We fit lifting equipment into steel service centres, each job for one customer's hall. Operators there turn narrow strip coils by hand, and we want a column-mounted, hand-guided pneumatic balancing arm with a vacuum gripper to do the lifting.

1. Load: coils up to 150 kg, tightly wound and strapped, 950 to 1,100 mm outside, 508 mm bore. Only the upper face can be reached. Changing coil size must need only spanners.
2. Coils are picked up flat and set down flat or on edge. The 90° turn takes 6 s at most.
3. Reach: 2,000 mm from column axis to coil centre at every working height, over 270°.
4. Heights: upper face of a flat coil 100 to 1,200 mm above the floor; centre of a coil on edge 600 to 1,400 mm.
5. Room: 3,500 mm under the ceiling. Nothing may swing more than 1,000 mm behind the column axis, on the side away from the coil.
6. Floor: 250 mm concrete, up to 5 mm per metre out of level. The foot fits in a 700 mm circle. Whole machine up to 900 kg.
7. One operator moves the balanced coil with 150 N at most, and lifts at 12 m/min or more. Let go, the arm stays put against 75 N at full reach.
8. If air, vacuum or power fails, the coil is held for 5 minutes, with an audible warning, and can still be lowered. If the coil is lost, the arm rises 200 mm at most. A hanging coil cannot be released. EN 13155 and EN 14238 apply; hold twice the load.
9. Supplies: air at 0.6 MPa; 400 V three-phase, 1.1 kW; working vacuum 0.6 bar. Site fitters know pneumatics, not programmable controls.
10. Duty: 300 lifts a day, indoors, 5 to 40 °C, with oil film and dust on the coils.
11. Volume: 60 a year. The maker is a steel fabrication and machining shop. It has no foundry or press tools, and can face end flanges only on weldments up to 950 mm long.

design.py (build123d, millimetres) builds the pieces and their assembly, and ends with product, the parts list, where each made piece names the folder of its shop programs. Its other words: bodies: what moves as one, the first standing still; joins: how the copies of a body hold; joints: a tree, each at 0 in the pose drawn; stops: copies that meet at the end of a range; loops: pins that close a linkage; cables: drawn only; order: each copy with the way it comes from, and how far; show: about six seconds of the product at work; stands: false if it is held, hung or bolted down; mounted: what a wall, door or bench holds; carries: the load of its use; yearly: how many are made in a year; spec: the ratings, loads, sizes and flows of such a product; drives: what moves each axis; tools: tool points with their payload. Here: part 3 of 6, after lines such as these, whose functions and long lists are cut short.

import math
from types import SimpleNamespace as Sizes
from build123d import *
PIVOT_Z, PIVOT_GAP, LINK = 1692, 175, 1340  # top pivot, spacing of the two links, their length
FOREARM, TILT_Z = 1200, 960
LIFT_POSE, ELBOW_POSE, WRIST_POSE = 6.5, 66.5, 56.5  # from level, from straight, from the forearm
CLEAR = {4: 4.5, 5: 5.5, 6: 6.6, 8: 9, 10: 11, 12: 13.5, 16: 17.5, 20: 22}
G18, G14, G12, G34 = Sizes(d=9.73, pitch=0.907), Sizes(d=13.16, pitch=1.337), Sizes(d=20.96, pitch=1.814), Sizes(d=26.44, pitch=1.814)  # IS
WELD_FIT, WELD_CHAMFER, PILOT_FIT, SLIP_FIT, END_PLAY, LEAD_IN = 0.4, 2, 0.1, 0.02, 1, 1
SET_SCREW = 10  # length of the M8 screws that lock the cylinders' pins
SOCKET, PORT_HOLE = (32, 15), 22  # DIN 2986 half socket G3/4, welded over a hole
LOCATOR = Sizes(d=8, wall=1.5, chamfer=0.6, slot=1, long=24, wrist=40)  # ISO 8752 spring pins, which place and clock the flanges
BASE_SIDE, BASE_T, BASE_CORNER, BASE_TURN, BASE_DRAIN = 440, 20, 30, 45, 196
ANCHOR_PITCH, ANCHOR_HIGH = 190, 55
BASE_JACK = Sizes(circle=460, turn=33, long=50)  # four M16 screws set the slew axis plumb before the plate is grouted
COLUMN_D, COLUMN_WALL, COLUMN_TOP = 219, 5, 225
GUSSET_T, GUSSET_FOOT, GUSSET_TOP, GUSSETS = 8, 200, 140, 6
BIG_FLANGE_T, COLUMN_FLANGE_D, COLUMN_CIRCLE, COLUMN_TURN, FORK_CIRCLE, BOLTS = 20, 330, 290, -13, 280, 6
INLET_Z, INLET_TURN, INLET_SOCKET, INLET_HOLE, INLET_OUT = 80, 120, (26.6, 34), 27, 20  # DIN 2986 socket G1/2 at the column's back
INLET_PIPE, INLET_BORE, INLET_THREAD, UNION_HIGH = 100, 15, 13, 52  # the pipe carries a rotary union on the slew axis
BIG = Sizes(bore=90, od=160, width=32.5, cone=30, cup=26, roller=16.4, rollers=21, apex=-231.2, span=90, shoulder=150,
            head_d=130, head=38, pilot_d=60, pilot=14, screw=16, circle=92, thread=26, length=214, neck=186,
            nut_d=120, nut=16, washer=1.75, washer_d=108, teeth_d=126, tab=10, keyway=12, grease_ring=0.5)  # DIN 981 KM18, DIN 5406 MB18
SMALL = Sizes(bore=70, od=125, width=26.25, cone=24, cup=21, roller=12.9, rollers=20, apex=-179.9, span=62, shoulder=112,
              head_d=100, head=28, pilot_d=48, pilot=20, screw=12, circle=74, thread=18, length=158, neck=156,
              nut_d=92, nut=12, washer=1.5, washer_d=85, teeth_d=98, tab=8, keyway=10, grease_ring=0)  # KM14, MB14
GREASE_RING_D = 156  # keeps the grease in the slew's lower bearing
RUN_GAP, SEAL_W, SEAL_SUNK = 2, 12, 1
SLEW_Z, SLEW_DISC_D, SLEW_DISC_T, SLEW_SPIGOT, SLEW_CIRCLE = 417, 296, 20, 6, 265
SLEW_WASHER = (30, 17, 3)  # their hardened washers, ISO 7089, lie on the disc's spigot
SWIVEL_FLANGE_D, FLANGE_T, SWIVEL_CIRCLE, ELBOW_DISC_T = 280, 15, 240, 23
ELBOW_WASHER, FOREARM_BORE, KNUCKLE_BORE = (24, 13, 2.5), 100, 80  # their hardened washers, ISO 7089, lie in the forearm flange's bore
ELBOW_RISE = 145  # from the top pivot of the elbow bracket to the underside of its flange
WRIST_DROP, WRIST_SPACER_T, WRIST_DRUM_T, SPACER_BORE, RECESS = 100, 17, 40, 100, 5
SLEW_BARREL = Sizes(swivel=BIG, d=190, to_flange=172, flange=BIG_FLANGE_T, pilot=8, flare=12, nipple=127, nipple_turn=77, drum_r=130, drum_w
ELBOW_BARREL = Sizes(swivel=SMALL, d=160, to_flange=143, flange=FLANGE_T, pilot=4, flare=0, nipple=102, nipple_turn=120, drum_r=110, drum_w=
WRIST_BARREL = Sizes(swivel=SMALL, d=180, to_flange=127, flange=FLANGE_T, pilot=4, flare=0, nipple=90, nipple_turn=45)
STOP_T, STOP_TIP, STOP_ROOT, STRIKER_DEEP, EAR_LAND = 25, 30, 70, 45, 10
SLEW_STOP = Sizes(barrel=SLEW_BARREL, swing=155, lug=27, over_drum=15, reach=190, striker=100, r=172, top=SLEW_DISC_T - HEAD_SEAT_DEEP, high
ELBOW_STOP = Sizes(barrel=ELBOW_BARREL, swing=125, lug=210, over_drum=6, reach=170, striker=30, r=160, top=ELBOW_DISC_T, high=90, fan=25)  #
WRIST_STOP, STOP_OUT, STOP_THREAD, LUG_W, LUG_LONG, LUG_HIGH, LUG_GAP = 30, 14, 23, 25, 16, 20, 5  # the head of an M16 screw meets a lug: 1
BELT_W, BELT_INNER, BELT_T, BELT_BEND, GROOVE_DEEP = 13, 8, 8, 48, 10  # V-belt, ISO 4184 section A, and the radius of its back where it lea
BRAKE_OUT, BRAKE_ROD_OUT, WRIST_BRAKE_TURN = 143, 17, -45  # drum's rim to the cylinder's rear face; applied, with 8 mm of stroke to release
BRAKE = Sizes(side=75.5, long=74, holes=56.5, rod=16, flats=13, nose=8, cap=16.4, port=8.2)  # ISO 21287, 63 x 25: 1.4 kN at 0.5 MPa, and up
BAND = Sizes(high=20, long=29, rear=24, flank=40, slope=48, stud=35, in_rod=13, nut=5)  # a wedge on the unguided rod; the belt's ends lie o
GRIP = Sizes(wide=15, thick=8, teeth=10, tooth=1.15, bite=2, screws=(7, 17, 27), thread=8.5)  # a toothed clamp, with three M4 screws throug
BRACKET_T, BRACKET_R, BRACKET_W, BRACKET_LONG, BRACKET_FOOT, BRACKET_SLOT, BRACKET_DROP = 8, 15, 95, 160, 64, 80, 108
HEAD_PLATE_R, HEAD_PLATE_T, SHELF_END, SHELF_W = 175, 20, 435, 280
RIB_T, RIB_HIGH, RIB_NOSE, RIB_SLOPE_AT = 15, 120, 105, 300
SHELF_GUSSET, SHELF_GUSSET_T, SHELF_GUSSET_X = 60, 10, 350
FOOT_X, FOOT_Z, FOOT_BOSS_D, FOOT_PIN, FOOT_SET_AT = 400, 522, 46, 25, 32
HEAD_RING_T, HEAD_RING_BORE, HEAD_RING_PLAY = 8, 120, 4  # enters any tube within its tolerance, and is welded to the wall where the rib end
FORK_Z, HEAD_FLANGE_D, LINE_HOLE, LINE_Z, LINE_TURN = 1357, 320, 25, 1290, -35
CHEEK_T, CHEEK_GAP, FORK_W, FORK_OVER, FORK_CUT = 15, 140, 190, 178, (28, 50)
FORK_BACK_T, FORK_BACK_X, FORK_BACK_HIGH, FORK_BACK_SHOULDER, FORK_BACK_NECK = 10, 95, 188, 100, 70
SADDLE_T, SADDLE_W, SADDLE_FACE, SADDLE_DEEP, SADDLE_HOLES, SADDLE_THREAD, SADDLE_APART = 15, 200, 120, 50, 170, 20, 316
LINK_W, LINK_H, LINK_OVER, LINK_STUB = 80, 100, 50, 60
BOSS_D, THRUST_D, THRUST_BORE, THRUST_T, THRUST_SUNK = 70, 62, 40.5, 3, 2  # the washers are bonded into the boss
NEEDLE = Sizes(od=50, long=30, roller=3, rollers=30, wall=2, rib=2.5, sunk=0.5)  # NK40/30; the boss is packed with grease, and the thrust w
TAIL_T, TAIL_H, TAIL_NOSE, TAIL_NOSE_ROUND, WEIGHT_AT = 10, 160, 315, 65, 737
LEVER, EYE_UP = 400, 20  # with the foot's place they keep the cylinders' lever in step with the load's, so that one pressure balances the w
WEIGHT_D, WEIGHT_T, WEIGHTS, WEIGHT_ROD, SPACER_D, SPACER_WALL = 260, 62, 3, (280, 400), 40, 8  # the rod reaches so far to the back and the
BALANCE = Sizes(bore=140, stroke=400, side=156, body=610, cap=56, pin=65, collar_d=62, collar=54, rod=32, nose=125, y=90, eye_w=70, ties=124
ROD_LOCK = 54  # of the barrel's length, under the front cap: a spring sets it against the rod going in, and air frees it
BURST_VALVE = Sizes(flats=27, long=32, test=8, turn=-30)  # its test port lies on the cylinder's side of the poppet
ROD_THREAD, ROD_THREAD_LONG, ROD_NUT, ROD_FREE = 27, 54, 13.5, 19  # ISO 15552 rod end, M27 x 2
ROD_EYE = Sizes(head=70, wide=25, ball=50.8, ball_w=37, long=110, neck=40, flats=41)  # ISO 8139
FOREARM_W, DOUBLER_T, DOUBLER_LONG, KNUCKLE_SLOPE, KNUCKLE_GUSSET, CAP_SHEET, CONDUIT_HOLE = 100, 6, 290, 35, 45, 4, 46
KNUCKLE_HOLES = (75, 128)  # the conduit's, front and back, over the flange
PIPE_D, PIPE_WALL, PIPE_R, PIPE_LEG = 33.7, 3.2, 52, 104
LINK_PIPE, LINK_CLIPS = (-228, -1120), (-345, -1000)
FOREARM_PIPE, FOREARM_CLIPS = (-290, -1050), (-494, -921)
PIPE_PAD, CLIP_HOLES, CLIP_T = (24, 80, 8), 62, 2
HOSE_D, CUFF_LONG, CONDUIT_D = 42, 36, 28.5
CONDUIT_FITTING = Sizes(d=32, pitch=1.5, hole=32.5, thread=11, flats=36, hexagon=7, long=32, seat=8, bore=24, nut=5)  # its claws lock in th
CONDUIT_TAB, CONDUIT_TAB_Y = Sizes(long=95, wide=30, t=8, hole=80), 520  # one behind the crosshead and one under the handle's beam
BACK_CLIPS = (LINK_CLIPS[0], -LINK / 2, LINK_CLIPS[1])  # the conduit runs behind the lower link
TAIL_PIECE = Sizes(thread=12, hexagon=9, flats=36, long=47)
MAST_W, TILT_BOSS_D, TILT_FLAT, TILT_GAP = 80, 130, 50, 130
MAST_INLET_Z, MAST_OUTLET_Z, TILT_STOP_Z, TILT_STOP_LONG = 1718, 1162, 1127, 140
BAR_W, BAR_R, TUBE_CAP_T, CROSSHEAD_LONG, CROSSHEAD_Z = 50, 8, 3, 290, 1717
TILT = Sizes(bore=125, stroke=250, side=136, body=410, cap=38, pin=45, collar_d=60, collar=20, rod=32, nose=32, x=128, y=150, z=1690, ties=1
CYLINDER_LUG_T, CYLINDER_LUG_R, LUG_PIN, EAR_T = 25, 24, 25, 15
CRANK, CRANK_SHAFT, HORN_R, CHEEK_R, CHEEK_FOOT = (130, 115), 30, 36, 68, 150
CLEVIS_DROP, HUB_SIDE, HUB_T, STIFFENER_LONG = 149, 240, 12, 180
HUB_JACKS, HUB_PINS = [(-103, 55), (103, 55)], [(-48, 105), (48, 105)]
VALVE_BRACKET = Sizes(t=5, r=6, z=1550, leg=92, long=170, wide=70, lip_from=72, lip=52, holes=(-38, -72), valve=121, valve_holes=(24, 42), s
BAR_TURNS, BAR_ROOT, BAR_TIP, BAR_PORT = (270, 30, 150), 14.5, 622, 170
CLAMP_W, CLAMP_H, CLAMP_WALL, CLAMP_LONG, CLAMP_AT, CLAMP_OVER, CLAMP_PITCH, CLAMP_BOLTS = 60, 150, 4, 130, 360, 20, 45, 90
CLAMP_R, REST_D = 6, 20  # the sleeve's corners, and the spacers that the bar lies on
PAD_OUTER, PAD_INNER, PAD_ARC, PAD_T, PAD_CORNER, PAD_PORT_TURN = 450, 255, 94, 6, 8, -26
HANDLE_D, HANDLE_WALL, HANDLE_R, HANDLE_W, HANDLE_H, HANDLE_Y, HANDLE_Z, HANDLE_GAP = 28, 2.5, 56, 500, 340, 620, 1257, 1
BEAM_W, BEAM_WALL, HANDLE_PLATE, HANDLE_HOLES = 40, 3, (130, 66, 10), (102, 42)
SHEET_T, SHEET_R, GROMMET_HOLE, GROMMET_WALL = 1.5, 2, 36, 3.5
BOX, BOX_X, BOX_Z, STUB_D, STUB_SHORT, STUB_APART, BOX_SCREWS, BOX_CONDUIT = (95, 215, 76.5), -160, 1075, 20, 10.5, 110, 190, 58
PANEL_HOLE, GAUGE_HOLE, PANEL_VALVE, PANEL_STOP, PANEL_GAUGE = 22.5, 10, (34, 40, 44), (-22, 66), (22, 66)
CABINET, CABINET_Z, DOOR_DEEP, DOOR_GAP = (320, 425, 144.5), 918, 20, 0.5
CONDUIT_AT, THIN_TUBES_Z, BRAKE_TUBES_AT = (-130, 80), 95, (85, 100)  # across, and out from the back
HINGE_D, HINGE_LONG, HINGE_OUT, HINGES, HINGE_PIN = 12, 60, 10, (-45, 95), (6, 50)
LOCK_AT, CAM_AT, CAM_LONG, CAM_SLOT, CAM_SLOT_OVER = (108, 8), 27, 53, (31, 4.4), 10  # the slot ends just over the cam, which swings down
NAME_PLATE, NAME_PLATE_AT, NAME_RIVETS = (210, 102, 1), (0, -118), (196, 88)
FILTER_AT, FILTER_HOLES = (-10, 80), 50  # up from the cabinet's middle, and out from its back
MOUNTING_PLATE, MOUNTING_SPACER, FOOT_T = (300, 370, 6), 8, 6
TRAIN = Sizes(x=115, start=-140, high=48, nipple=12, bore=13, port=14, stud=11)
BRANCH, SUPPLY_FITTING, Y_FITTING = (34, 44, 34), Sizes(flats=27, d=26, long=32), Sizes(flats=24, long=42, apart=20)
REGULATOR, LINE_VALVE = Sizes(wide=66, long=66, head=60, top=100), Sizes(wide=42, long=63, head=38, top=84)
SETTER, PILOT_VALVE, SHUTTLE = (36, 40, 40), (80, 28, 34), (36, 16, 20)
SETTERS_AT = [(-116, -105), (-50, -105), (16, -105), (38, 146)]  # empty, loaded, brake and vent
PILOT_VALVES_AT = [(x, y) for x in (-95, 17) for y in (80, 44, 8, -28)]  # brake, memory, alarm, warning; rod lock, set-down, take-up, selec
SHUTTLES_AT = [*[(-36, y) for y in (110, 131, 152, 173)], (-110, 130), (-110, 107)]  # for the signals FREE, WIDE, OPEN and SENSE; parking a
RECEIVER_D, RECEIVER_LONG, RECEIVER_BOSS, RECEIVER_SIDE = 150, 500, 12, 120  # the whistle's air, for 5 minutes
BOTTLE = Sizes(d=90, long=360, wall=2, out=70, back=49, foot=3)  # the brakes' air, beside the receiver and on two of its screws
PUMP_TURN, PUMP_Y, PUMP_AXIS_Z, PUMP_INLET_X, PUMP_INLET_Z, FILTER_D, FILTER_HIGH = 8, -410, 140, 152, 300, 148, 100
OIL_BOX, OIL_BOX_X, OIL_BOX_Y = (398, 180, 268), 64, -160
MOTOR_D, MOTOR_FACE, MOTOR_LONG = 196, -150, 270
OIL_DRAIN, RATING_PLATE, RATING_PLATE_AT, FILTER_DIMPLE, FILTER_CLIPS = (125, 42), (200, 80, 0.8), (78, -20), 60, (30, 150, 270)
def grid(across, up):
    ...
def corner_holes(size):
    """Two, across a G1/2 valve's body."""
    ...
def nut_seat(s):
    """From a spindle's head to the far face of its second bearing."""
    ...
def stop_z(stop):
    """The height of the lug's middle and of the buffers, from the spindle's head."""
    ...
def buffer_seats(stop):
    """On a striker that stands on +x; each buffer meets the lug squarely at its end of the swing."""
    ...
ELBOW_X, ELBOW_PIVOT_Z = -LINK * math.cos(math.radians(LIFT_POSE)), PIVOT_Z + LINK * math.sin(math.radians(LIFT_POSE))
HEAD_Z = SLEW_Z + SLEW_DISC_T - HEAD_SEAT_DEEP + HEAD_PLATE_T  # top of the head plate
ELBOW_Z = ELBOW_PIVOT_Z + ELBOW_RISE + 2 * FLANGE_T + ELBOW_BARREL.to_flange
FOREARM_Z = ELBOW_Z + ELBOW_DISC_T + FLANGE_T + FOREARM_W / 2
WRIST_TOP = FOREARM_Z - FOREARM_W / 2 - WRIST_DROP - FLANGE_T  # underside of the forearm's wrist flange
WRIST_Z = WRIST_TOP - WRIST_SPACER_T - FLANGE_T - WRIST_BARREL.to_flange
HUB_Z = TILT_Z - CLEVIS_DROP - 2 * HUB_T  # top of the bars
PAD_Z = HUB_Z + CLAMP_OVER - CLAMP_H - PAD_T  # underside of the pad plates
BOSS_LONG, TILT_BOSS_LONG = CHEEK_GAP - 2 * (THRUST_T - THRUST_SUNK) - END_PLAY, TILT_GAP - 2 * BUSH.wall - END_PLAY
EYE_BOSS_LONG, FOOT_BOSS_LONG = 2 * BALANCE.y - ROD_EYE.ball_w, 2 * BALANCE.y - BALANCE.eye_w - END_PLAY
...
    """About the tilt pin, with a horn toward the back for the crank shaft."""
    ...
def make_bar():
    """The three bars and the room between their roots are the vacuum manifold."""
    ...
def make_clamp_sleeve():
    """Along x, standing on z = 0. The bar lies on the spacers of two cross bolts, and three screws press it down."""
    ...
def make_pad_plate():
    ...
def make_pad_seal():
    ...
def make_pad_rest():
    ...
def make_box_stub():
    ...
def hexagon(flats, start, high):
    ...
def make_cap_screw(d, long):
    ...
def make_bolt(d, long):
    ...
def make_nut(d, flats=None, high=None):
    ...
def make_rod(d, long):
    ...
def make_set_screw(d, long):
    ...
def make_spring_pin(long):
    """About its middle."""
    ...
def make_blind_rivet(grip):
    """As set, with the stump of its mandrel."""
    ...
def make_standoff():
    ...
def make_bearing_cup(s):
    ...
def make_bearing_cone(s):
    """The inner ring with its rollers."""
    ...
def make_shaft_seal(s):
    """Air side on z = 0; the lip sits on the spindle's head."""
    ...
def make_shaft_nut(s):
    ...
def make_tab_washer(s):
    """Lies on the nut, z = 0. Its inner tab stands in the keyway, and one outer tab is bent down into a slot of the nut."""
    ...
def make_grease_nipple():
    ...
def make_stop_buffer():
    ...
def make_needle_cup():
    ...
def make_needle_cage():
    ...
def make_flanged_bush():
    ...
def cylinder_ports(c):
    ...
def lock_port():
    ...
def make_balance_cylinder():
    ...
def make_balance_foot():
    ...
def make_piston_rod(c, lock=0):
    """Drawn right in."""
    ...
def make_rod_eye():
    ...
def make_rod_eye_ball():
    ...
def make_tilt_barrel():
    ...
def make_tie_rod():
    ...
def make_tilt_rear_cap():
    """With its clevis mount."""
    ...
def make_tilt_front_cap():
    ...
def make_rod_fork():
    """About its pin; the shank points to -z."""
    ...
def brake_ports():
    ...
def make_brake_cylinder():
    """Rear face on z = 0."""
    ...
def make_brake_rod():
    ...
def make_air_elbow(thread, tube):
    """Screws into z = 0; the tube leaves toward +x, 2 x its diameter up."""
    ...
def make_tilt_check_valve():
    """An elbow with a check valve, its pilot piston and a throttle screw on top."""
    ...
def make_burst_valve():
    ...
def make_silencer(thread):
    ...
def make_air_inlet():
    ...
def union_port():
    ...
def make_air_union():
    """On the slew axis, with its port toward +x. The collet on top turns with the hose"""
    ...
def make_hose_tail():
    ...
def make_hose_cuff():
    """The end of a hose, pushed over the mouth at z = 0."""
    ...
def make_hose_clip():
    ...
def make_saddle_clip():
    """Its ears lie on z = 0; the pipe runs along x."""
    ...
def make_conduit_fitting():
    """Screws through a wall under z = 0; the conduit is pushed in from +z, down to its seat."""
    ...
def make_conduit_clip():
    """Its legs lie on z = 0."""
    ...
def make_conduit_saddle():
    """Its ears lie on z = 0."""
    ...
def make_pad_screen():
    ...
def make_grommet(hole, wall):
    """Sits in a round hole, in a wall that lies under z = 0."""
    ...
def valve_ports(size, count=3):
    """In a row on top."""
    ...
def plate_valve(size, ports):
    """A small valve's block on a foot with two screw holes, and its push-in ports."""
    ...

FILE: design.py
def make_gauged_valve():
    """A small regulator, or the vent valve, with a gauge that looks to the door."""
    wide, high, deep = SETTER
    with BuildPart() as valve:
        add(plate_valve(SETTER, valve_ports(SETTER)))
        with Locations(Pos(0, high / 2, deep / 2) * TO_BACK):
            Cone(deep / 2 - 2, deep / 3, high / 2, align=UP)  # bonnet
            Cylinder(deep / 4, 0.8 * high, align=UP)
        with Locations((0, -high / 2 - 12, deep + 2)):
            Cylinder(13, 16, align=DOWN)
            Cylinder(11.5, 2, align=DOWN, mode=Mode.SUBTRACT)
    return valve.part


def make_pilot_valve(pilots):
    """A pilot port, three main ports, and the second pilot if it has one."""
    return plate_valve(PILOT_VALVE, valve_ports(PILOT_VALVE, 5)[:3 + pilots])


def whistle_port():
    return valve_ports(PILOT_VALVE, 5)[3]


def make_warning_valve():
    with BuildPart() as valve:
        add(make_pilot_valve(1))
        with Locations(whistle_port()):
            Cylinder(G18.d / 2, 8, align=DOWN, mode=Mode.SUBTRACT)
    return valve.part


def line_ports(long):
    """Inlet and outlet of a piece of the train, whose underside is z = 0."""
    return [Pos(0, 0, TRAIN.high / 2) * side * Pos(0, 0, long / 2) for side in (TO_FRONT, TO_BACK)]


def head_port(size):
    return Pos(-size.head / 2 - 8, 0, size.top - 12) * TO_LEFT


def exhaust_port():
    return Pos(-REGULATOR.wide / 2, 0, TRAIN.high / 2) * TO_LEFT


def make_line_valve(size):
    """A G1/2 valve: a port in each end of its body, and its pilot's head on top."""
    with BuildPart() as valve:
        with BuildSketch():
            RectangleRounded(size.wide, size.long, 2)
            holes(corner_holes(size), CLEAR[5])
        extrude(amount=TRAIN.high)
        Cylinder(size.head / 2, size.top, align=UP)
        chamfer(rims(valve, z=size.top), 3)
        with Locations(head_port(size)):
            Cylinder(6, 10, align=DOWN)
        with Locations(*line_ports(size.long)):
            Cylinder(G12.d / 2, TRAIN.port, align=DOWN, mode=Mode.SUBTRACT)
            Cylinder(TRAIN.bore / 2, size.long / 2, align=DOWN, mode=Mode.SUBTRACT)
    return valve.part


def make_balance_regulator():
    with BuildPart() as regulator:
        add(make_line_valve(REGULATOR))
        with Locations(exhaust_port()):
            Cylinder(G12.d / 2, TRAIN.port, align=DOWN, mode=Mode.SUBTRACT)
    return regulator.part


def branch_ports():
    return [Pos(x, y, (TRAIN.high + BRANCH[2]) / 2 + 8) for x, y in grid(BRANCH[0] / 2, BRANCH[1] / 2)]


def make_branch_block():
    """A G1/2 port in one end, a stud on the other, and four push-in ports on top."""
    inlet, outlet = line_ports(BRANCH[1])
    with BuildPart() as block:
        with Locations((0, 0, TRAIN.high / 2)):
            Box(*BRANCH)
        with Locations(*branch_ports()):
            Cylinder(7, 8, align=DOWN)
        with Locations(outlet):
            Cylinder(G12.d / 2, TRAIN.stud, align=UP)
        with Locations(inlet):
            Cylinder(G12.d / 2, TRAIN.port, align=DOWN, mode=Mode.SUBTRACT)
            Cylinder(TRAIN.bore / 2, BRANCH[1] + TRAIN.stud, align=DOWN, mode=Mode.SUBTRACT)
    return block.part


def make_line_nipple():
    with BuildPart() as nipple:
        add(hexagon(24, 0, TRAIN.nipple))
        with Locations(FLIP, Pos(0, 0, TRAIN.nipple)):
            Cylinder(G12.d / 2, TRAIN.stud, align=UP)
        Hole(TRAIN.bore / 2)
    return nipple.part


def make_supply_fitting():
    f = SUPPLY_FITTING
    with BuildPart() as fitting:
        Cylinder(G12.d / 2, TRAIN.stud, align=DOWN)
        add(hexagon(f.flats, 0, 9))
        Cylinder(f.d / 2, f.long, align=UP)
        Hole(TRAIN.bore / 2)
        with Locations((0, 0, f.long)):
            Cylinder(16 / 2, 25, align=DOWN, mode=Mode.SUBTRACT)
    return fitting.part


def y_mouths():
    return [Pos(side * Y_FITTING.apart / 2, 0, Y_FITTING.long) for side in (-1, 1)]


def make_y_fitting():
    f = Y_FITTING
    with BuildPart() as fitting:
        Cylinder(G12.d / 2, TRAIN.stud, align=DOWN)
        add(hexagon(f.flats, 0, 8))
        with BuildSketch(Plane.XY.offset(8)):
            SlotCenterToCenter(f.apart, f.apart)
        extrude(amount=f.long - 8)
        with Locations((0, 0, f.long - 22)):
            Cylinder(TRAIN.bore / 2, f.long, align=DOWN, mode=Mode.SUBTRACT)
        with Locations(*y_mouths()):
            Cylinder(12 / 2, f.long - 12, align=DOWN, mode=Mode.SUBTRACT)
    return fitting.part


def make_whistle():
    with BuildPart() as whistle:
        Cylinder(G18.d / 2, 6, align=DOWN)
        add(hexagon(14, 0, 6))
        Cylinder(7, 44, align=UP)
        with Locations((0, 0, 12)):
            Cylinder(6, 30, align=UP, mode=Mode.SUBTRACT)
            Box(14, 9, 5, align=(Align.MIN, Align.CENTER, Align.MIN), mode=Mode.SUBTRACT)  # its mouth
    return whistle.part


def make_air_filter():
    """Its bracket lies on x = 0; air comes in at the top and leaves at the bottom."""
    with BuildPart() as unit:
        Box(8, 30, FILTER_HOLES + 20, align=(Align.MIN, Align.CENTER, Align.CENTER))
        with Locations((0, 0, 0)):
            Box(60, 24, 24, align=(Align.MIN, Align.CENTER, Align.CENTER))
        with Locations((66, 0, 0)):
            with Locations((0, 0, 32)):
                Box(40, 40, 50)  # lock-out valve
            with Locations((0, 0, 8)):
                Cylinder(21, 110, align=DOWN)
                Cylinder(10, 125, align=DOWN)
            with Locations(Pos(0, 0, -6) * TO_BACK):
                Cylinder(13, 36, align=UP)  # gauge
        with Locations(*[Pos(0, 0, side * FILTER_HOLES / 2) * TO_RIGHT for side in (-1, 1)]):
            Cylinder(5 / 2, 8, align=UP, mode=Mode.SUBTRACT)
    return unit.part


def receiver_ports():
    """Inlet on top, drain below, outlet and safety valve in the side."""
    axis = Pos(0, 0, RECEIVER_D / 2 + 8)
    return ([axis * side * Pos(0, 0, RECEIVER_LONG / 2 + RECEIVER_BOSS) for side in (TO_FRONT, TO_BACK)]
            + [axis * Pos(RECEIVER_D / 2 + RECEIVER_BOSS, y, 0) * TO_RIGHT for y in (RECEIVER_SIDE, -RECEIVER_SIDE)])


def make_receiver():
    """Its two feet lie on z = 0, its axis runs along y."""
    with BuildPart() as receiver:
        with Locations(Pos(0, 0, RECEIVER_D / 2 + 8) * TO_FRONT):
            Cylinder(RECEIVER_D / 2, RECEIVER_LONG)
        fillet(receiver.edges().filter_by(GeomType.CIRCLE), 30)
        with Locations((0, -SADDLE_APART / 2), (0, SADDLE_APART / 2)):
            Box(SADDLE_W, 30, 4, align=UP)
            Box(70, 30, 16, align=UP)
        with Locations(*receiver_ports()):
            Cylinder(12, RECEIVER_BOSS + 2, align=DOWN)
            Cylinder(G14.d / 2, RECEIVER_BOSS, align=DOWN, mode=Mode.SUBTRACT)
            Cylinder(5, 50, align=DOWN, mode=Mode.SUBTRACT)
        with Locations(Pos(0, 0, RECEIVER_D / 2 + 8) * TO_FRONT):
            Cylinder(RECEIVER_D / 2 - 3, RECEIVER_LONG - 64, mode=Mode.SUBTRACT)
        with Locations(*CABINET_HOLES):
            Hole(CLEAR[8] / 2)
    return receiver.part


def bottle_ports():
    """Inlet on top, drain below, and the outlet in the side."""
    axis = Pos(BOTTLE.out, 0, -BOTTLE.back)
    return ([axis * side * Pos(0, 0, BOTTLE.long / 2 + RECEIVER_BOSS) for side in (TO_FRONT, TO_BACK)]
            + [axis * Pos(0, RECEIVER_SIDE, -BOTTLE.d / 2 - RECEIVER_BOSS) * FLIP])

def make_bottle():
    """Its two feet lie on z = 0, about their screws; its axis runs along y."""
    b = BOTTLE
    axis, feet = Pos(b.out, 0, -b.back) * TO_FRONT, [(0, side * SADDLE_APART / 2) for side in (-1, 1)]
    with BuildPart() as bottle:
        with Locations(axis):
            Cylinder(b.d / 2, b.long)
        fillet(bottle.edges().filter_by(GeomType.CIRCLE), 12)
        with Locations(*feet):
            with Locations((b.out / 2, 0)):
                Box(b.out + 30, 30, b.foot, align=UP)
            with Locations((b.out, 0)):
                Box(30, 20, 10, align=DOWN)
        with Locations(*bottle_ports()):
            Cylinder(10, RECEIVER_BOSS + 4, align=DOWN)
            Cylinder(G14.d / 2, RECEIVER_BOSS, align=DOWN, mode=Mode.SUBTRACT)
            Cylinder(5, 30, align=DOWN, mode=Mode.SUBTRACT)
        with Locations(axis):
            Cylinder(b.d / 2 - b.wall, b.long - 20, mode=Mode.SUBTRACT)
        with Locations(*feet):
            Hole(CLEAR[8] / 2)
    return bottle.part


def make_drain_cock():
    with BuildPart() as cock:
        Cylinder(G14.d / 2, 9, align=DOWN)
        add(hexagon(20, 0, 30))
        with Locations(Pos(0, 0, 14) * TO_BACK):
            Cylinder(5, 20, align=UP)
            with Locations((0, 0, 20)):
                Box(24, 8, 6)  # handle
        Hole(4)
    return cock.part


def make_safety_valve():
    with BuildPart() as valve:
        Cylinder(G14.d / 2, 9, align=DOWN)
        add(hexagon(17, 0, 7))
        Cylinder(7.5, 30, align=UP)
        Cylinder(2, 36, align=UP)
    return valve.part


def make_panel_head(kind):
    """A 22 mm operator on the panel's face, z = 0: a selector's lever, a stop's mushroom or a button sunk in its guard."""
    with BuildPart() as head:
        Cylinder(22 / 2, 14, align=DOWN)
        Cylinder(15, 10, align=UP)
        with Locations((0, 0, 10)):
            if kind == "mushroom":
                Cylinder(10, 10, align=UP)
                with Locations((0, 0, 10)):
                    Cylinder(20, 12, align=UP)
                fillet(rims(head, z=32), 6)
            elif kind == "button":
                add(sleeve(30, 24, 12))
            else:
                Box(8, 28, 16, align=UP)
    return head.part


def make_panel_valve():
    with BuildPart() as valve:
        Box(*PANEL_VALVE, align=UP)
        Cylinder(22 / 2, 16, align=UP, mode=Mode.SUBTRACT)
    return valve.part


def make_gauge():
    with BuildPart() as gauge:
        Cylinder(20, 24, align=UP)
        Cylinder(G18.d / 2, 12, align=DOWN)
        with Locations((0, 0, 24)):
            Cylinder(18, 2, align=DOWN, mode=Mode.SUBTRACT)
    return gauge.part


def make_hinge_half(upper):
    """About z; each half has a leaf to weld on. The pin is tight in the lower one, and its head keeps the upper one on."""
    way = 1 if upper else -1
    with BuildPart() as half:
        with Locations((0, 0, way * HINGE_LONG / 4)):
            Cylinder(HINGE_D / 2, HINGE_LONG / 2)
            with Locations((HINGE_OUT, -way * 9, 0)):
                Box(HINGE_OUT - 2, 14, HINGE_LONG / 2, align=(Align.MAX, Align.CENTER, Align.CENTER))
        Hole((HINGE_PIN[0] + (PILOT_FIT if upper else 0)) / 2)
    return half.part


def make_hinge_pin():
    with BuildPart() as pin:
        Cylinder(HINGE_D / 2 - 1, 3, align=UP)
        fillet(rims(pin, z=3), 2.5)
        Cylinder(HINGE_PIN[0] / 2, HINGE_PIN[1], align=DOWN)
    return pin.part


def make_lock_housing():
    """The door's face is z = 0, and the inside is +z."""
    with BuildPart() as housing:
        with BuildSketch():
            with Locations((0, -18)):
                SlotOverall(90, 28, rotation=90)
        extrude(amount=-6)
        chamfer(housing.edges().group_by(Axis.Z)[0], 2)
        Cylinder(22 / 2, CAM_AT - 0.2, align=UP)
        Hole(14.1 / 2)
        with Locations((0, 0, -6)):
            Cylinder(18.1 / 2, 4, align=UP, mode=Mode.SUBTRACT)
    return housing.part


def make_lock_plug():
    with BuildPart() as plug:
        with Locations((0, 0, -6)):
            Cylinder(18 / 2, 3.9, align=UP)
            Cylinder(14 / 2, CAM_AT + 6, align=UP)
            Box(2, 10, 3, align=UP, mode=Mode.SUBTRACT)  # keyway
        with Locations((0, 0, CAM_AT)):
            Box(8, 8, 2.8, align=UP)
            Cylinder(7.9 / 2, 2.8, align=UP)
            with Locations((0, 0, 2.8)):
                Cylinder(5 / 2, 12, align=DOWN, mode=Mode.SUBTRACT)
    return plug.part


def make_lock_cam():
    with BuildPart() as cam:
        with BuildSketch():
            with Locations(((CAM_LONG - 9) / 2, 0)):
                RectangleRounded(CAM_LONG + 9, 18, 3)
            Rectangle(8.1, 8.1, mode=Mode.SUBTRACT)
        extrude(amount=3)
    return cam.part


# ================================================================ bought: vacuum pump; the rotor's axis runs along x, the floor is z = 0
def make_vacuum_pump():
    long, deep, high = OIL_BOX
    front, right = OIL_BOX_Y - deep / 2, OIL_BOX_X + long / 2
    with BuildPart() as pump:
        with Locations((OIL_BOX_X, OIL_BOX_Y, 0)):
            Box(*OIL_BOX, align=UP)
        fillet(pump.edges(), 16)
        with Locations((OIL_BOX_X, front, 50)):
            with GridLocations(25, 0, 14, 1):
                Box(13, 16, 72, mode=Mode.SUBTRACT)  # cooling ribs
        with Locations(Pos(OIL_BOX_X + OIL_DRAIN[0], front, OIL_DRAIN[1]) * TO_FRONT):
            Cylinder(19, 10, align=DOWN)
            add(hexagon(22, 0, 8))  # oil drain plug
        with BuildSketch(Plane.YZ.offset(right)):
            with Locations((OIL_BOX_Y - 10, 68)):
                RectangleRounded(130, 100, 30)  # oil cover with the sight glass
        extrude(amount=30)
        with BuildSketch(Plane.YZ.offset(right)):
            with Locations((OIL_BOX_Y, 214)):
                RectangleRounded(140, 76, 14)  # exhaust cover
        extrude(amount=12)
        with Locations(Pos(MOTOR_FACE, 0, PUMP_AXIS_Z) * TO_RIGHT):
            Cylinder(MOTOR_D / 2 + 6, 90, align=UP)  # coupling housing
            Cylinder(92, right - MOTOR_FACE - 10, align=UP)
            with Locations(*[(0, 0, z) for z in range(130, 380, 24)]):
                Cylinder(100, 8, align=UP)
        with Locations((PUMP_INLET_X, -10, PUMP_AXIS_Z)):
            Box(104, 96, 138, align=UP)
            Cylinder(36, PUMP_INLET_Z - PUMP_AXIS_Z, align=UP)
        with Locations((-40, -40, PUMP_AXIS_Z)):
            Box(110, 90, 134, align=UP)
        for x, y, high in ((-160, -60, 40), (190, 10, 52)):
            with Locations((x, y, 0)):
                Box(130, 150, high, align=UP)  # feet
        with Locations(Pos(OIL_BOX_X - long / 2, OIL_BOX_Y - 10, 70) * TO_LEFT):
            add(hexagon(30, 0, 16))  # oil return
            Cylinder(8, 50, align=UP)
        with Locations((200, 80, 160)):
            Box(90, 50, 130)  # seat of the starter
    return pump.part


def make_pump_motor():
    """Its flange lies on x = 0, its axis is x."""
    cowl = 115
    with BuildPart() as motor:
        with Locations(TO_LEFT):
            Cylinder(MOTOR_D / 2 - 14, MOTOR_LONG - cowl, align=UP)
            Cylinder(MOTOR_D / 2 - 14, 14, align=UP)
            with PolarLocations(MOTOR_D / 2 - 16, 24):
                Box(28, 5, MOTOR_LONG - cowl, align=UP)  # fins
            with Locations((0, 0, MOTOR_LONG - cowl)):
                Cylinder(MOTOR_D / 2 + 6, cowl - 24, align=UP)
            with Locations((0, 0, MOTOR_LONG - 24)):
                Cone(MOTOR_D / 2 + 6, MOTOR_D / 2 - 14, 24, align=UP)
            with Locations((0, 0, MOTOR_LONG)):
                with PolarLocations(48, 12):
                    Box(50, 9, 4, align=DOWN, mode=Mode.SUBTRACT)  # grille
            with Locations(*[Rot(0, 0, turn) * Pos(MOTOR_D / 2 + 5, 0, MOTOR_LONG - cowl + 50) * TO_RIGHT for turn in (-65, 55, 175)]):
                Cylinder(4.5, 4, align=UP)  # the cowl's screws
        with Locations((-52, 0, MOTOR_D / 2 - 20)):
            Box(84, 90, 40, align=UP)
        with BuildSketch(Plane.XY.offset(MOTOR_D / 2 + 12)):
            with Locations((-20, 0)):
                RectangleRounded(104, 98, 8)  # terminal box
        extrude(amount=36)
        with BuildSketch(Plane.XY.offset(MOTOR_D / 2 + 48)):
            with Locations((-20, 0)):
                RectangleRounded(110, 104, 10)  # its lid
        extrude(amount=14)
        fillet(motor.edges().group_by(Axis.Z)[-1], 5)
    return motor.part


def make_inlet_filter():
    with BuildPart() as canister:
        Cylinder(30, 12, align=UP)
        with Locations((0, 0, 12)):
            Cylinder(FILTER_D / 2 - 6, FILTER_HIGH - 12, align=UP)
        fillet(rims(canister, FILTER_D - 12, 12), 22)
        with Locations((0, 0, FILTER_HIGH)):
            Cylinder(FILTER_D / 2, 16, align=DOWN)  # lid
            Cone(FILTER_DIMPLE / 2 - 6, FILTER_DIMPLE / 2, 6, align=DOWN, mode=Mode.SUBTRACT)
        with Locations(Pos(0, 0, 42) * TO_RIGHT):
            Cylinder(PIPE_D / 2, FILTER_D / 2 + CUFF_LONG + 6, align=UP)
            Cylinder(PIPE_D / 2 - 3, FILTER_D, align=UP, mode=Mode.SUBTRACT)
    return canister.part


def make_filter_clip():
    """About the filter's axis: a toggle on the canister's wall, with a wire bail that hooks over the lid."""
    with BuildPart() as clip:
        with Locations((FILTER_D / 2 - 6, 0, FILTER_HIGH - 64)):
            Box(9, 12, 30, align=(Align.MIN, Align.CENTER, Align.MIN))
        with BuildSketch(Plane.YZ.offset(FILTER_D / 2)):
            with Locations((0, FILTER_HIGH - 20)):
                RectangleRounded(19, 46, 4)
                RectangleRounded(14, 41, 1.5, mode=Mode.SUBTRACT)
        extrude(amount=2.5)
        with Locations((FILTER_D / 2 + 2.5, 0, FILTER_HIGH)):
            Box(9, 10, 3, align=(Align.MAX, Align.CENTER, Align.MIN))
    return clip.part


def make_rating_plate():
    with BuildPart() as plate:
        with BuildSketch():
            RectangleRounded(*RATING_PLATE[:2], 4)
        extrude(amount=RATING_PLATE[2])
    return plate.part


def make_pump_starter():
    """On y = 0, with its rotary isolator."""
    with BuildPart() as starter:
        Box(84, 60, 126, align=(Align.CENTER, Align.MIN, Align.CENTER))
        fillet(starter.edges().filter_by(Axis.Y), 8)
        with Locations(Pos(0, 60, 10) * TO_BACK):
            Cylinder(22, 5, align=UP)
            Box(10, 44, 18, align=UP)
    return starter.part


# ================================================================ places
def on(frame, places, z=0):
    return [frame * Pos(x, y, z) for x, y in places]


def ends(places, half):
    """Both ends of each pin or boss, z pointing outward."""
    return [place * side * Pos(0, 0, half) for place in places for side in (Pos(), FLIP)]


def aimed(start, end, pin):
    """A cylinder's frame: at start, z toward end, y along its pins."""
    along = (Vector(end) - Vector(start)).normalized()
    return Location(Plane(start, Vector(pin).cross(along), along))


HEAD = Pos()
UPPER, LOWER = Pos(0, 0, PIVOT_Z) * Rot(0, LIFT_POSE, 0), Pos(0, 0, PIVOT_Z - PIVOT_GAP) * Rot(0, LIFT_POSE, 0)
ELBOW = Pos(ELBOW_X, 0, 0)
FORE = ELBOW * Rot(0, 0, ELBOW_POSE)  # the forearm runs to -x
WRIST = FORE * Pos(-FOREARM, 0, 0)
MAST = WRIST * Rot(0, 0, WRIST_POSE - 90)  # the operator stands at +y
ELBOW_FOOT = ELBOW_PIVOT_Z + ELBOW_RISE + FLANGE_T  # where the elbow's two flanges meet

PIVOTS = [link * Pos(x, 0, 0) * TO_FRONT for x in (0, -LINK) for link in (UPPER, LOWER)]
LINK_DOUBLERS = ends(PIVOTS[1:], LINK_W / 2)
TILT_AXIS = MAST * Pos(0, 0, TILT_Z) * TO_RIGHT
CAPS = ends(PIVOTS, CHEEK_GAP / 2 + CHEEK_T) + ends([TILT_AXIS], TILT_GAP / 2 + CHEEK_T)
FOOT_AXIS, EYE_AXIS, WEIGHT_AXIS = Pos(FOOT_X, 0, FOOT_Z) * TO_FRONT, UPPER * Pos(LEVER, 0, EYE_UP) * TO_FRONT, UPPER * Pos(WEIGHT_AT, 0, 0) * TO_FRONT
LUG_AXES = [MAST * Pos(side * TILT.x, TILT.y, TILT.z) * TO_RIGHT for side in (-1, 1)]
CRANK_AXIS = MAST * Pos(0, CRANK[0], TILT_Z + CRANK[1]) * TO_RIGHT
PIN_ENDS = (ends([FOOT_AXIS], FOOT_PIN_LONG / 2) + ends([EYE_AXIS], BALANCE.y + ROD_EYE.ball_w / 2) + ends(LUG_AXES, LUG_PIN_LONG / 2)
            + ends([CRANK_AXIS], CRANK_SHAFT_LONG / 2))
SET_SCREWS = [place * Pos(0, 0, (d - SLIP_FIT) / 2 + SET_SCREW) for place, d in (
    (FOOT_AXIS * Pos(0, 0, FOOT_SET_AT) * TO_RIGHT, FOOT_PIN), *[(MAST * Pos(side * TILT.x, TILT.y, TILT.z) * TO_BACK, LUG_PIN) for side in (-1, 1)],
    *[(MAST * Pos(side * (TILT_GAP + CHEEK_T) / 2, CRANK[0], TILT_Z + CRANK[1]) * Rot(CRANK_SLOPE - 90, 0, 0), CRANK_SHAFT) for side in (-1, 1)])]
WEIGHT_FACE = LINK_W / 2 + TAIL_T + WEIGHTS * WEIGHT_T

SLEW_SEAT, SMALL_SEATS = Pos(0, 0, SLEW_Z), [FORE * Pos(0, 0, ELBOW_Z), MAST * Pos(0, 0, WRIST_Z) * FLIP]
BARRELS = [SLEW_SEAT, ELBOW * Pos(0, 0, ELBOW_Z), WRIST * Pos(0, 0, WRIST_Z) * FLIP]
NIPPLES = [place * nipple_seat(b) for place, b in zip(BARRELS, (SLEW_BARREL, ELBOW_BARREL, WRIST_BARREL))]
STRIKERS = [SLEW_SEAT * Rot(0, 0, SLEW_STOP.striker), SMALL_SEATS[0] * Rot(0, 0, ELBOW_STOP.striker)]
BUFFERS = [place * seat for place, stop in zip(STRIKERS, (SLEW_STOP, ELBOW_STOP)) for seat in buffer_seats(stop)]
LUGS = [*[place * Rot(0, 0, stop.lug) * Pos(0, 0, stop_z(stop) - STOP_T / 2) for place, stop in zip(BARRELS, (SLEW_STOP, ELBOW_STOP))],
        WRIST * Rot(0, 0, WRIST_STOP + 90) * Pos(WRIST_BARREL.d / 2, 0, WRIST_Z + LUG_GAP)]
LOCATORS = (on(HEAD, COLUMN_PINS, COLUMN_TOP) + on(HEAD, FORK_PINS, FORK_Z) + on(ELBOW, SWIVEL_PINS, ELBOW_FOOT) + on(FORE, SWIVEL_PINS, ELBOW_Z + ELBOW_DISC_T)
            + on(MAST, SWIVEL_PINS, WRIST_Z - WRIST_DRUM_T) + on(MAST, HUB_PINS, HUB_Z + HUB_T))


def under_washer(s):
    """The shaft nut's face, from the spindle's head."""
    return Pos(0, 0, -nut_seat(s) - s.grease_ring - s.washer)


def bearing_places(seats, s):
    return [seat * place for seat in seats for place in (Pos(0, 0, -s.head - s.width), Pos(0, 0, -s.head - s.width - s.span) * FLIP)]


DRUMS = [Pos(0, 0, SLEW_Z - SLEW_BARREL.belt), FORE * Pos(0, 0, ELBOW_Z - ELBOW_BARREL.belt) * Rot(0, 0, 180),
         WRIST * Pos(0, 0, WRIST_Z - WRIST_DRUM_T / 2) * Rot(0, 0, WRIST_BRAKE_TURN)]  # +x toward the brake's cylinder
DRUM_RADII = (SLEW_BARREL.drum_r, ELBOW_BARREL.drum_r, SWIVEL_FLANGE_D / 2)
BRAKE_BACKS = [drum * Pos(r + BRAKE_OUT, 0, 0) for drum, r in zip(DRUMS, DRUM_RADII)]
BRAKES = [back * TO_LEFT * Rot(0, 0, turn) for back, turn in zip(BRAKE_BACKS, (0, 0, 180))]
ROD_ENDS = [brake * Pos(0, 0, BRAKE.long + BRAKE.nose + BRAKE_ROD_OUT) for brake in BRAKES]
BLOCKS = [drum * Pos(r + BLOCK_BACK, 0, 0) for drum, r in zip(DRUMS, DRUM_RADII)]
BAND_CLAMPS = [block * flank * Pos(0, 0, BELT_T - GRIP.bite) for block in BLOCKS for flank in FLANKS]
BRACKETS = [back * Pos(0, 0, BRACKET_DROP) for back in BRAKE_BACKS[:2]]
BRAKE_ELBOWS = [brake * brake_ports()[1] * Rot(0, 0, 180) for brake in BRAKES]

BALANCES = [aimed((FOOT_X, side * BALANCE.y, FOOT_Z), (EYE_X, side * BALANCE.y, EYE_Z), (0, 1, 0)) for side in (-1, 1)]
ROD_EYES = [place * Pos(0, 0, math.hypot(EYE_X - FOOT_X, EYE_Z - FOOT_Z)) for place in BALANCES]
TILTS = [MAST * aimed((side * TILT.x, TILT.y, TILT.z), (side * TILT.x, CRANK[0], TILT_Z + CRANK[1]), (-1, 0, 0)) for side in (-1, 1)]
BURST_VALVES = [place * cylinder_ports(BALANCE)[1] for place in BALANCES]
AIR_ELBOWS = [valve * Pos(0, 0, BURST_VALVE.long) for valve in BURST_VALVES]
LOCK_ELBOWS = [place * lock_port() * Rot(0, 0, -70) for place in BALANCES]
TILT_CHECKS = [place * port * Rot(0, 0, turn) for place in TILTS for port, turn in zip(cylinder_ports(TILT), (0, 180))]

BARS = [MAST * Pos(0, 0, HUB_Z - BAR_W / 2) * Rot(0, 0, turn) for turn in BAR_TURNS]
PADS = [MAST * Pos(0, 0, PAD_Z) * Rot(0, 0, turn) for turn in BAR_TURNS]
CLAMPS = [pad * Pos(CLAMP_AT, 0, PAD_T) for pad in PADS]
CROSS_BOLTS = [clamp * Pos(side * CLAMP_BOLTS / 2, 0, REST_Z) * TO_FRONT for clamp in CLAMPS for side in (-1, 1)]
STIFFENER = MAST * Pos(0, 0, TILT_Z - CLEVIS_DROP + BAR_W / 2) * Rot(0, 0, 90)
CROSSHEAD = MAST * Pos(0, (MAST_W + BAR_W) / 2, CROSSHEAD_Z)
TUBE_ENDS = ends([CROSSHEAD * TO_RIGHT], CROSSHEAD_LONG / 2) + ends([STIFFENER * TO_RIGHT], STIFFENER_LONG / 2) + [bar * Pos(BAR_TIP, 0, 0) * TO_RIGHT for bar in BARS]
TILT_STOP = MAST * Pos(0, 0, TILT_STOP_Z) * TO_FRONT
CONDUIT_TABS = [MAST * Location(Plane((CONDUIT_TAB.t / 2, MAST_W / 2 + BAR_W, CROSSHEAD_Z), (0, 1, 0), (-1, 0, 0))),
                MAST * Location(Plane((-CONDUIT_TAB.t / 2, CONDUIT_TAB_Y, HANDLE_Z - BEAM_W / 2), (0, 0, -1), (1, 0, 0)))]
CONDUIT_CLIPS = [tab * Pos(CONDUIT_TAB.hole, 0, CONDUIT_TAB.t) for tab in CONDUIT_TABS]
SHELF = MAST * Pos(MAST_W / 2, 0, VALVE_BRACKET.z)
LIP = SHELF * Pos(VALVE_BRACKET.valve, -VALVE_BRACKET.wide / 2 - VALVE_BRACKET.r, 0)
INSERTS = [place * FLIP for place in on(FORE, FOREARM_HOLES, FOREARM_Z - FOREARM_W / 2)] + [SHELF * Pos(0, 0, z) * TO_RIGHT for z in VALVE_BRACKET.holes]

LINK_PIPE_Y, FOREARM_PIPE_Y = -LINK_W / 2 - PIPE_PAD[2] - PIPE_D / 2, -FOREARM_W / 2 - PIPE_PAD[2] - PIPE_D / 2
PIPE_PADS = ([LOWER * Pos(x, -LINK_W / 2, 0) * TO_FRONT for x in LINK_CLIPS] + [FORE * Pos(x, -FOREARM_W / 2, FOREARM_Z) * TO_FRONT for x in FOREARM_CLIPS])
BACK_PADS = [LOWER * Pos(x, LINK_W / 2, 0) * TO_BACK for x in BACK_CLIPS]
CONDUIT_SADDLES = [pad * Pos(0, 0, PIPE_PAD[2]) * Rot(0, 0, 90) for pad in BACK_PADS]
PUMP = Rot(0, 0, PUMP_TURN) * Pos(0, PUMP_Y, 0)
INLET_FILTER, STARTER = PUMP * Pos(PUMP_INLET_X, -10, PUMP_INLET_Z), PUMP * Pos(200, 105, 160)
SOCKETS = [MAST * Pos(0, MAST_W / 2, MAST_OUTLET_Z) * TO_BACK, MAST * Pos(0, -MAST_W / 2, MAST_INLET_Z) * TO_FRONT, BARS[2] * Pos(BAR_PORT, -BAR_W / 2, 0) * TO_FRONT,
           *[bar * Pos(BAR_PORT, BAR_W / 2, 0) * TO_BACK for bar in BARS]]
PAD_SOCKETS = [pad * Pos(*PAD_PORT, PAD_T) for pad in PADS]
VACUUM_VALVE, *HOSE_TAILS = [socket * Pos(0, 0, SOCKET[1]) for socket in SOCKETS + PAD_SOCKETS]
MOUTHS = [INLET_FILTER * Pos(FILTER_D / 2 + CUFF_LONG + 6, 0, 42) * TO_RIGHT,
          LOWER * Pos(LINK_PIPE[0], LINK_PIPE_Y, -PIPE_LEG) * FLIP, LOWER * Pos(LINK_PIPE[1], LINK_PIPE_Y, PIPE_LEG),
          FORE * Pos(FOREARM_PIPE[0], FOREARM_PIPE_Y, FOREARM_Z) * TO_RIGHT, FORE * Pos(FOREARM_PIPE[1], FOREARM_PIPE_Y, FOREARM_Z) * TO_LEFT,
          VACUUM_VALVE * Pos(0, 0, 106), *[tail * Pos(0, 0, TAIL_PIECE.long) for tail in HOSE_TAILS]]

HANDLE = MAST * Pos(0, 0, HANDLE_Z)
CONTROLS = MAST * Pos(BOX_X, HANDLE_Y + BOX[2] / 2, BOX_Z) * TO_FRONT  # its face toward the operator is z = 0
CAB = Pos(0, -SADDLE_FACE, CABINET_Z) * TO_FRONT
DOOR = Pos(0, -SADDLE_FACE - CABINET[2] - DOOR_GAP - DOOR_DEEP, CABINET_Z) * TO_BACK
LOCK, VALVES = DOOR * Pos(*LOCK_AT), CAB * Pos(0, 0, PLATE_Z)
HINGE_PLACES = [Pos(-CABINET[0] / 2 - HINGE_OUT, -SADDLE_FACE - CABINET[2] - DOOR_GAP / 2, CABINET_Z + z) for z in HINGES]
AIR_FILTER, RECEIVER = Pos(CABINET[0] / 2, -SADDLE_FACE - FILTER_AT[1], CABINET_Z + FILTER_AT[0]), Pos(0, SADDLE_FACE, CABINET_Z) * TO_BACK
GROMMETS = [CAB * Pos(x, CABINET[1] / 2, z) * TO_BACK for x, z in TOP_GROMMETS] + [CAB * Pos(x, -CABINET[1] / 2, z) * TO_FRONT for x, z in BOTTOM_GROMMETS]
CONDUIT_FITTINGS = [CAB * Pos(CONDUIT_AT[0], CABINET[1] / 2, CONDUIT_AT[1]) * TO_BACK, CONTROLS * Pos(BOX[0] / 2, BOX_CONDUIT, BOX[2] / 2) * TO_RIGHT]
CONDUIT_GRIP, CONDUIT_BUSH = FORE * Pos(FOREARM_W / 2 + CAP_SHEET, 0, FOREARM_Z) * TO_RIGHT, WRIST * Pos(-FOREARM_W / 2, 0, WRIST_TOP + FLANGE_T + KNUCKLE_HOLES[0]) * TO_LEFT
LINE_EXIT = Rot(0, 0, LINE_TURN) * Pos(COLUMN_D / 2, 0, LINE_Z) * TO_RIGHT
AIR_INLET = Rot(0, 0, INLET_TURN) * Pos(COLUMN_D / 2 + INLET_OUT, 0, INLET_Z) * TO_RIGHT
AIR_UNION = Rot(0, 0, INLET_TURN) * Pos(0, 0, INLET_Z)
RECEIVER_IN, RECEIVER_DRAIN, RECEIVER_OUT, RECEIVER_SAFETY = [RECEIVER * port for port in receiver_ports()]
BRAKE_BOTTLE = RECEIVER * Pos(SADDLE_HOLES / 2, 0, 4)
BOTTLE_IN, BOTTLE_DRAIN, BOTTLE_OUT = [BRAKE_BOTTLE * port for port in bottle_ports()]
RECEIVER_SCREWS = [RECEIVER * Pos(x, y, 4 + (BOTTLE.foot if x > 0 else 0)) for x, y in CABINET_HOLES]
SETTERS, PILOT_VALVES, SHUTTLES = on(VALVES, SETTERS_AT), on(VALVES, PILOT_VALVES_AT), on(VALVES, SHUTTLES_AT)
BRANCH_BLOCK, BALANCE_REGULATOR, LOWERING_VALVE, LOCK_UP_VALVE = on(VALVES, [(TRAIN.x, y) for y in (TRAIN.start + BRANCH[1] / 2, REGULATOR_Y, LOWERING_Y, LOCK_UP_Y)])
TRAIN_IN, TRAIN_OUT = BRANCH_BLOCK * line_ports(BRANCH[1])[0], LOCK_UP_VALVE * line_ports(LINE_VALVE.long)[1]
LINE_NIPPLES = [valve * line_ports(size.long)[1] for valve, size in ((BALANCE_REGULATOR, REGULATOR), (LOWERING_VALVE, LINE_VALVE))]
SILENCERS = [*[place * cylinder_ports(BALANCE)[0] for place in BALANCES], BALANCE_REGULATOR * exhaust_port()]

if __name__ == "__main__":
    screw = {size: make_cap_screw(*size) for size in ((4, 20), (5, 8), (5, 12), (5, 55), (6, 8), (6, 10), (8, 20), (8, 30), (8, 100), (10, 20), (10, 35), (12, 20), (12, 25),
                                                      (12, 30), (12, 35), (12, 40), (12, 45), (12, 70), (16, 20), (16, 40), (16, 50), (16, 55), (16, 60))}
    nut = {d: make_nut(d) for d in (10, 12, 16, 20)}
    anchor, washer20, wide_washer, weld_nut = make_rod(20, ANCHOR_HIGH), sleeve(37, 21, 3), sleeve(60, 21, 4), make_nut(10, 17, 8)
    column_gusset, base_jack, set_screw, thread_insert = make_column_gusset(), make_bolt(16, BASE_JACK.long), make_set_screw(8, SET_SCREW), make_thread_insert()
    locator, wrist_locator, nipple, buffer = make_spring_pin(LOCATOR.long), make_spring_pin(LOCATOR.wrist), make_grease_nipple(), make_stop_buffer()
    swivel_flange, swivel_spindle = make_swivel_flange(), make_swivel_spindle()
    big_cup, big_cone, small_cup, small_cone = make_bearing_cup(BIG), make_bearing_cone(BIG), make_bearing_cup(SMALL), make_bearing_cone(SMALL)
    small_seal, small_nut, small_washer, elbow_washer = make_shaft_seal(SMALL), make_shaft_nut(SMALL), make_tab_washer(SMALL), sleeve(*ELBOW_WASHER)
    shelf_gusset, saddle, fork_cheek, elbow_cheek, tilt_cheek = make_shelf_gusset(), make_saddle(), make_fork_cheek(), make_elbow_cheek(), make_tilt_cheek()
    link_boss, link_doubler, needle_cup, needle_cage, thrust_washer = make_link_boss(), make_link_doubler(), make_needle_cup(), make_needle_cage(), make_thrust_washer()
    pivot_pin, pivot_cap, end_washer, tail_plate, counterweight = make_pivot_pin(), make_pivot_cap(), make_end_washer(), make_tail_plate(), make_counterweight()
    balance_cylinder, balance_foot, balance_rod, rod_eye, rod_ball = make_balance_cylinder(), make_balance_foot(), make_piston_rod(BALANCE, ROD_LOCK), make_rod_eye(), make_rod_eye_ball()

    rod_nut, rod_fork, tilt_rod, tie_rod = make_nut(ROD_THREAD, 41, ROD_NUT), make_rod_fork(), make_piston_rod(TILT), make_tie_rod()
    tilt_barrel, tilt_rear_cap, tilt_front_cap = make_tilt_barrel(), make_tilt_rear_cap(), make_tilt_front_cap()
    cylinder_lug, lug_pin, bush, crosshead_gusset = make_cylinder_lug(), make_lug_pin(), make_flanged_bush(), make_crosshead_gusset()
    brake_cylinder, brake_rod, brake_bracket = make_brake_cylinder(), make_brake_rod(), make_brake_bracket()
    band_block, band_stud, band_nut, band_clamp = make_band_block(), make_set_screw(10, BAND.stud), make_nut(10, high=BAND.nut), make_band_clamp()
    burst_valve, tilt_check_valve, rivet = make_burst_valve(), make_tilt_check_valve(), make_blind_rivet(NAME_PLATE[2] + SHEET_T)
    air_elbow, brake_elbow, silencer, brake_silencer = make_air_elbow(G12, 12), make_air_elbow(G18, 8), make_silencer(G12), make_silencer(G18)
    doubler, knuckle_gusset, pipe_pad, saddle_clip = make_forearm_doubler(), make_knuckle_gusset(), make_pipe_pad(), make_saddle_clip()
    tube_cap, bar, clamp_sleeve, pad_plate, pad_seal = make_tube_cap(), make_bar(), make_clamp_sleeve(), make_pad_plate(), make_pad_seal()
    cross_bolt, clamp_screw, hose_tail, hose_cuff, hose_clip = make_bolt(10, 80), make_bolt(10, 40), make_hose_tail(), make_hose_cuff(), make_hose_clip()
    box_stub, standoff, selector, panel_valve, grommet = make_box_stub(), make_standoff(), make_panel_head("selector"), make_panel_valve(), make_grommet(GROMMET_HOLE, SHEET_T)
    conduit_saddle, conduit_tab, conduit_clip, conduit_fitting = make_conduit_saddle(), make_conduit_tab(), make_conduit_clip(), make_conduit_fitting()
    conduit_nut, button, pad_screen, filter_clip = make_nut(CONDUIT_FITTING.d, 39, CONDUIT_FITTING.nut), make_panel_head("button"), make_pad_screen(), make_filter_clip()
    cross_spacer, socket, pad_rest = sleeve(REST_D, CLEAR[10], CLAMP_W - 2 * CLAMP_WALL), sleeve(SOCKET[0], G34.d, SOCKET[1]), make_pad_rest()
    lower_hinge, upper_hinge, hinge_pin = make_hinge_half(False), make_hinge_half(True), make_hinge_pin()
    spacer, gauged_valve, pilot_valve, two_pilot_valve = sleeve(16, 8.4, MOUNTING_SPACER), make_gauged_valve(), make_pilot_valve(1), make_pilot_valve(2)
    shuttle_valve, line_valve, line_nipple = plate_valve(SHUTTLE, valve_ports(SHUTTLE)), make_line_valve(LINE_VALVE), make_line_nipple()
    slew_washer, lock_elbow, drain_cock = sleeve(*SLEW_WASHER), make_air_elbow(G18, 6), make_drain_cock()

    assembly = Compound(children=[
        Rot(0, 0, BASE_TURN) * make_base_plate(),  # Base plate-1
        Pos(0, 0, BASE_T) * make_column_tube(),  # Column tube-1
        *[Rot(0, 0, 360 * (k + 0.5) / GUSSETS) * Pos(0, GUSSET_T / 2, BASE_T) * TO_FRONT * column_gusset for k in range(GUSSETS)],  # Column gusset
        Pos(0, 0, COLUMN_TOP - BIG_FLANGE_T) * make_column_flange(),  # Column flange-1
        *[place * anchor for place in on(Rot(0, 0, BASE_TURN), ANCHORS, ANCHOR_HIGH)],  # Anchor stud
        *[place * washer20 for place in on(Rot(0, 0, BASE_TURN), ANCHORS, BASE_T)],  # Anchor washer
        *[place * nut[20] for place in on(Rot(0, 0, BASE_TURN), ANCHORS, BASE_T + 3)],  # Anchor nut
        *[place * base_jack for place in on(Rot(0, 0, BASE_TURN), BASE_JACKS, BASE_JACK.long)],  # Base jack screw
        *[place * nut[16] for place in on(Rot(0, 0, BASE_TURN), BASE_JACKS, BASE_T)],  # Base jack nut
        AIR_INLET * Pos(0, 0, -INLET_SOCKET[1]) * sleeve(INLET_SOCKET[0], G12.d, INLET_SOCKET[1]),  # Inlet socket-1
        AIR_UNION * union_port() * Pos(0, 0, -INLET_THREAD) * sleeve(G12.d, INLET_BORE, INLET_PIPE),  # Inlet pipe-1
        AIR_INLET * make_air_inlet(),  # Air inlet-1
        AIR_UNION * make_air_union(),  # Air union-1

        BARRELS[0] * make_slew_barrel(),  # Slew barrel-1
        DRUMS[0] * make_slew_drum(),  # Slew drum-1
        Pos(0, 0, COLUMN_TOP) * make_slew_flange(),  # Slew flange-1
        *[place * screw[16, 40] for place in on(HEAD, COLUMN_BOLTS, COLUMN_TOP + BIG_FLANGE_T)],  # Column screw
        *[place * big_cup for place in bearing_places([SLEW_SEAT], BIG)],  # Slew bearing outer ring
        *[place * big_cone for place in bearing_places([SLEW_SEAT], BIG)],  # Slew bearing inner ring
        SLEW_SEAT * Pos(0, 0, -RUN_GAP - SEAL_SUNK) * FLIP * make_shaft_seal(BIG),  # Slew seal-1
        SLEW_SEAT * make_slew_spindle(),  # Slew spindle-1
        SLEW_SEAT * under_washer(BIG) * Pos(0, 0, BIG.washer) * sleeve(GREASE_RING_D, BIG.bore + 2 * PILOT_FIT, BIG.grease_ring),  # Grease ring-1
        SLEW_SEAT * under_washer(BIG) * make_tab_washer(BIG),  # Slew tab washer-1
        SLEW_SEAT * under_washer(BIG) * Pos(0, 0, -BIG.nut) * make_shaft_nut(BIG),  # Slew shaft nut-1
        SLEW_SEAT * make_slew_disc(),  # Slew disc-1
        *[place * slew_washer for place in on(SLEW_SEAT, BIG_SCREWS, SLEW_DISC_T + SLEW_SPIGOT)],  # Slew spindle washer
        *[place * screw[16, 50] for place in on(SLEW_SEAT, BIG_SCREWS, SLEW_DISC_T + SLEW_SPIGOT + SLEW_WASHER[2])],  # Slew spindle screw, thread lock
        *[place * nipple for place in NIPPLES],  # Grease nipple
        *[place * locator for place in LOCATORS],  # Locating pin
        *[place * wrist_locator for place in on(WRIST, SWIVEL_PINS, WRIST_TOP - WRIST_SPACER_T / 2)],  # Wrist locating pin

        LUGS[0] * make_slew_lug(),  # Slew lug-1
        LUGS[1] * make_elbow_lug(),  # Elbow lug-1
        LUGS[2] * make_stop_lug(),  # Stop lug-1
        STRIKERS[0] * make_slew_striker(),  # Slew striker-1
        STRIKERS[1] * make_elbow_striker(),  # Elbow striker-1
        *[place * buffer for place in BUFFERS],  # Stop buffer
        *[place * screw[16, 20] for place in on(MAST, WRIST_STOPS, WRIST_Z)],  # Stop screw, thread lock

        Pos(0, 0, HEAD_Z - HEAD_PLATE_T) * make_head_plate(),  # Head plate-1
        Pos(0, 0, HEAD_Z) * make_head_tube(),  # Head tube-1
        Pos(HEAD_RING_PLAY / 2, 0, HEAD_Z + RIB_HIGH - HEAD_RING_T) * make_head_ring(),  # Head ring-1
        Pos(0, 0, FORK_Z - BIG_FLANGE_T) * make_head_flange(),  # Head flange-1
        Pos(0, RIB_T / 2, HEAD_Z) * TO_FRONT * make_shelf_rib(),  # Shelf rib-1
        *[Pos(SHELF_GUSSET_X, 0, HEAD_Z) * Rot(0, 0, turn) * Pos(-SHELF_GUSSET_T / 2, RIB_T / 2, 0) * ACROSS * shelf_gusset for turn in (0, 180)],  # Shelf gusset
        FOOT_AXIS * Pos(0, 0, -FOOT_BOSS_LONG / 2) * make_foot_boss(),  # Foot boss-1
        *[Rot(0, 0, turn) * Pos(0, 0, CABINET_Z + (side * SADDLE_APART - SADDLE_T) / 2) * saddle for turn in (180, 0) for side in (-1, 1)],  # Saddle
        *[place * screw[16, 55] for place in on(HEAD, SLEW_BOLTS, HEAD_Z)],  # Head screw
        *[place * FLIP * nut[16] for place in on(HEAD, SLEW_BOLTS, SLEW_Z)],  # Head nut
        Pos(0, 0, FORK_Z) * make_fork_flange(),  # Fork flange-1
        *[Pos(0, y, PIVOT_Z) * TO_FRONT * fork_cheek for y in (-CHEEK_GAP / 2, CHEEK_GAP / 2 + CHEEK_T)],  # Fork cheek
        Pos(FORK_BACK_X - FORK_BACK_T, 0, FORK_Z + BIG_FLANGE_T) * ACROSS * make_fork_back(),  # Fork back-1
        *[place * screw[16, 60] for place in on(HEAD, FORK_BOLTS, FORK_Z + BIG_FLANGE_T)],  # Fork screw
        *[place * FLIP * nut[16] for place in on(HEAD, FORK_BOLTS, FORK_Z - BIG_FLANGE_T)],  # Fork nut

        UPPER * make_upper_link_tube(),  # Upper link tube-1
        LOWER * make_lower_link_tube(),  # Lower link tube-1
        *[UPPER * Pos(0, y, 0) * TO_FRONT * tail_plate for y in (-LINK_W / 2, LINK_W / 2 + TAIL_T)],  # Tail plate
        EYE_AXIS * Pos(0, 0, -EYE_BOSS_LONG / 2) * make_eye_boss(),  # Eye boss-1
        WEIGHT_AXIS * Pos(0, 0, -LINK_W / 2) * make_weight_spacer(),  # Weight spacer-1
        *[place * Pos(0, 0, -BOSS_LONG / 2) * link_boss for place in PIVOTS],  # Link boss
        *[place * link_doubler for place in LINK_DOUBLERS],  # Link doubler
        *[place * needle_cup for place in ends(PIVOTS, BOSS_LONG / 2 - THRUST_SUNK - NEEDLE.sunk - NEEDLE.long / 2)],  # Needle bearing cup
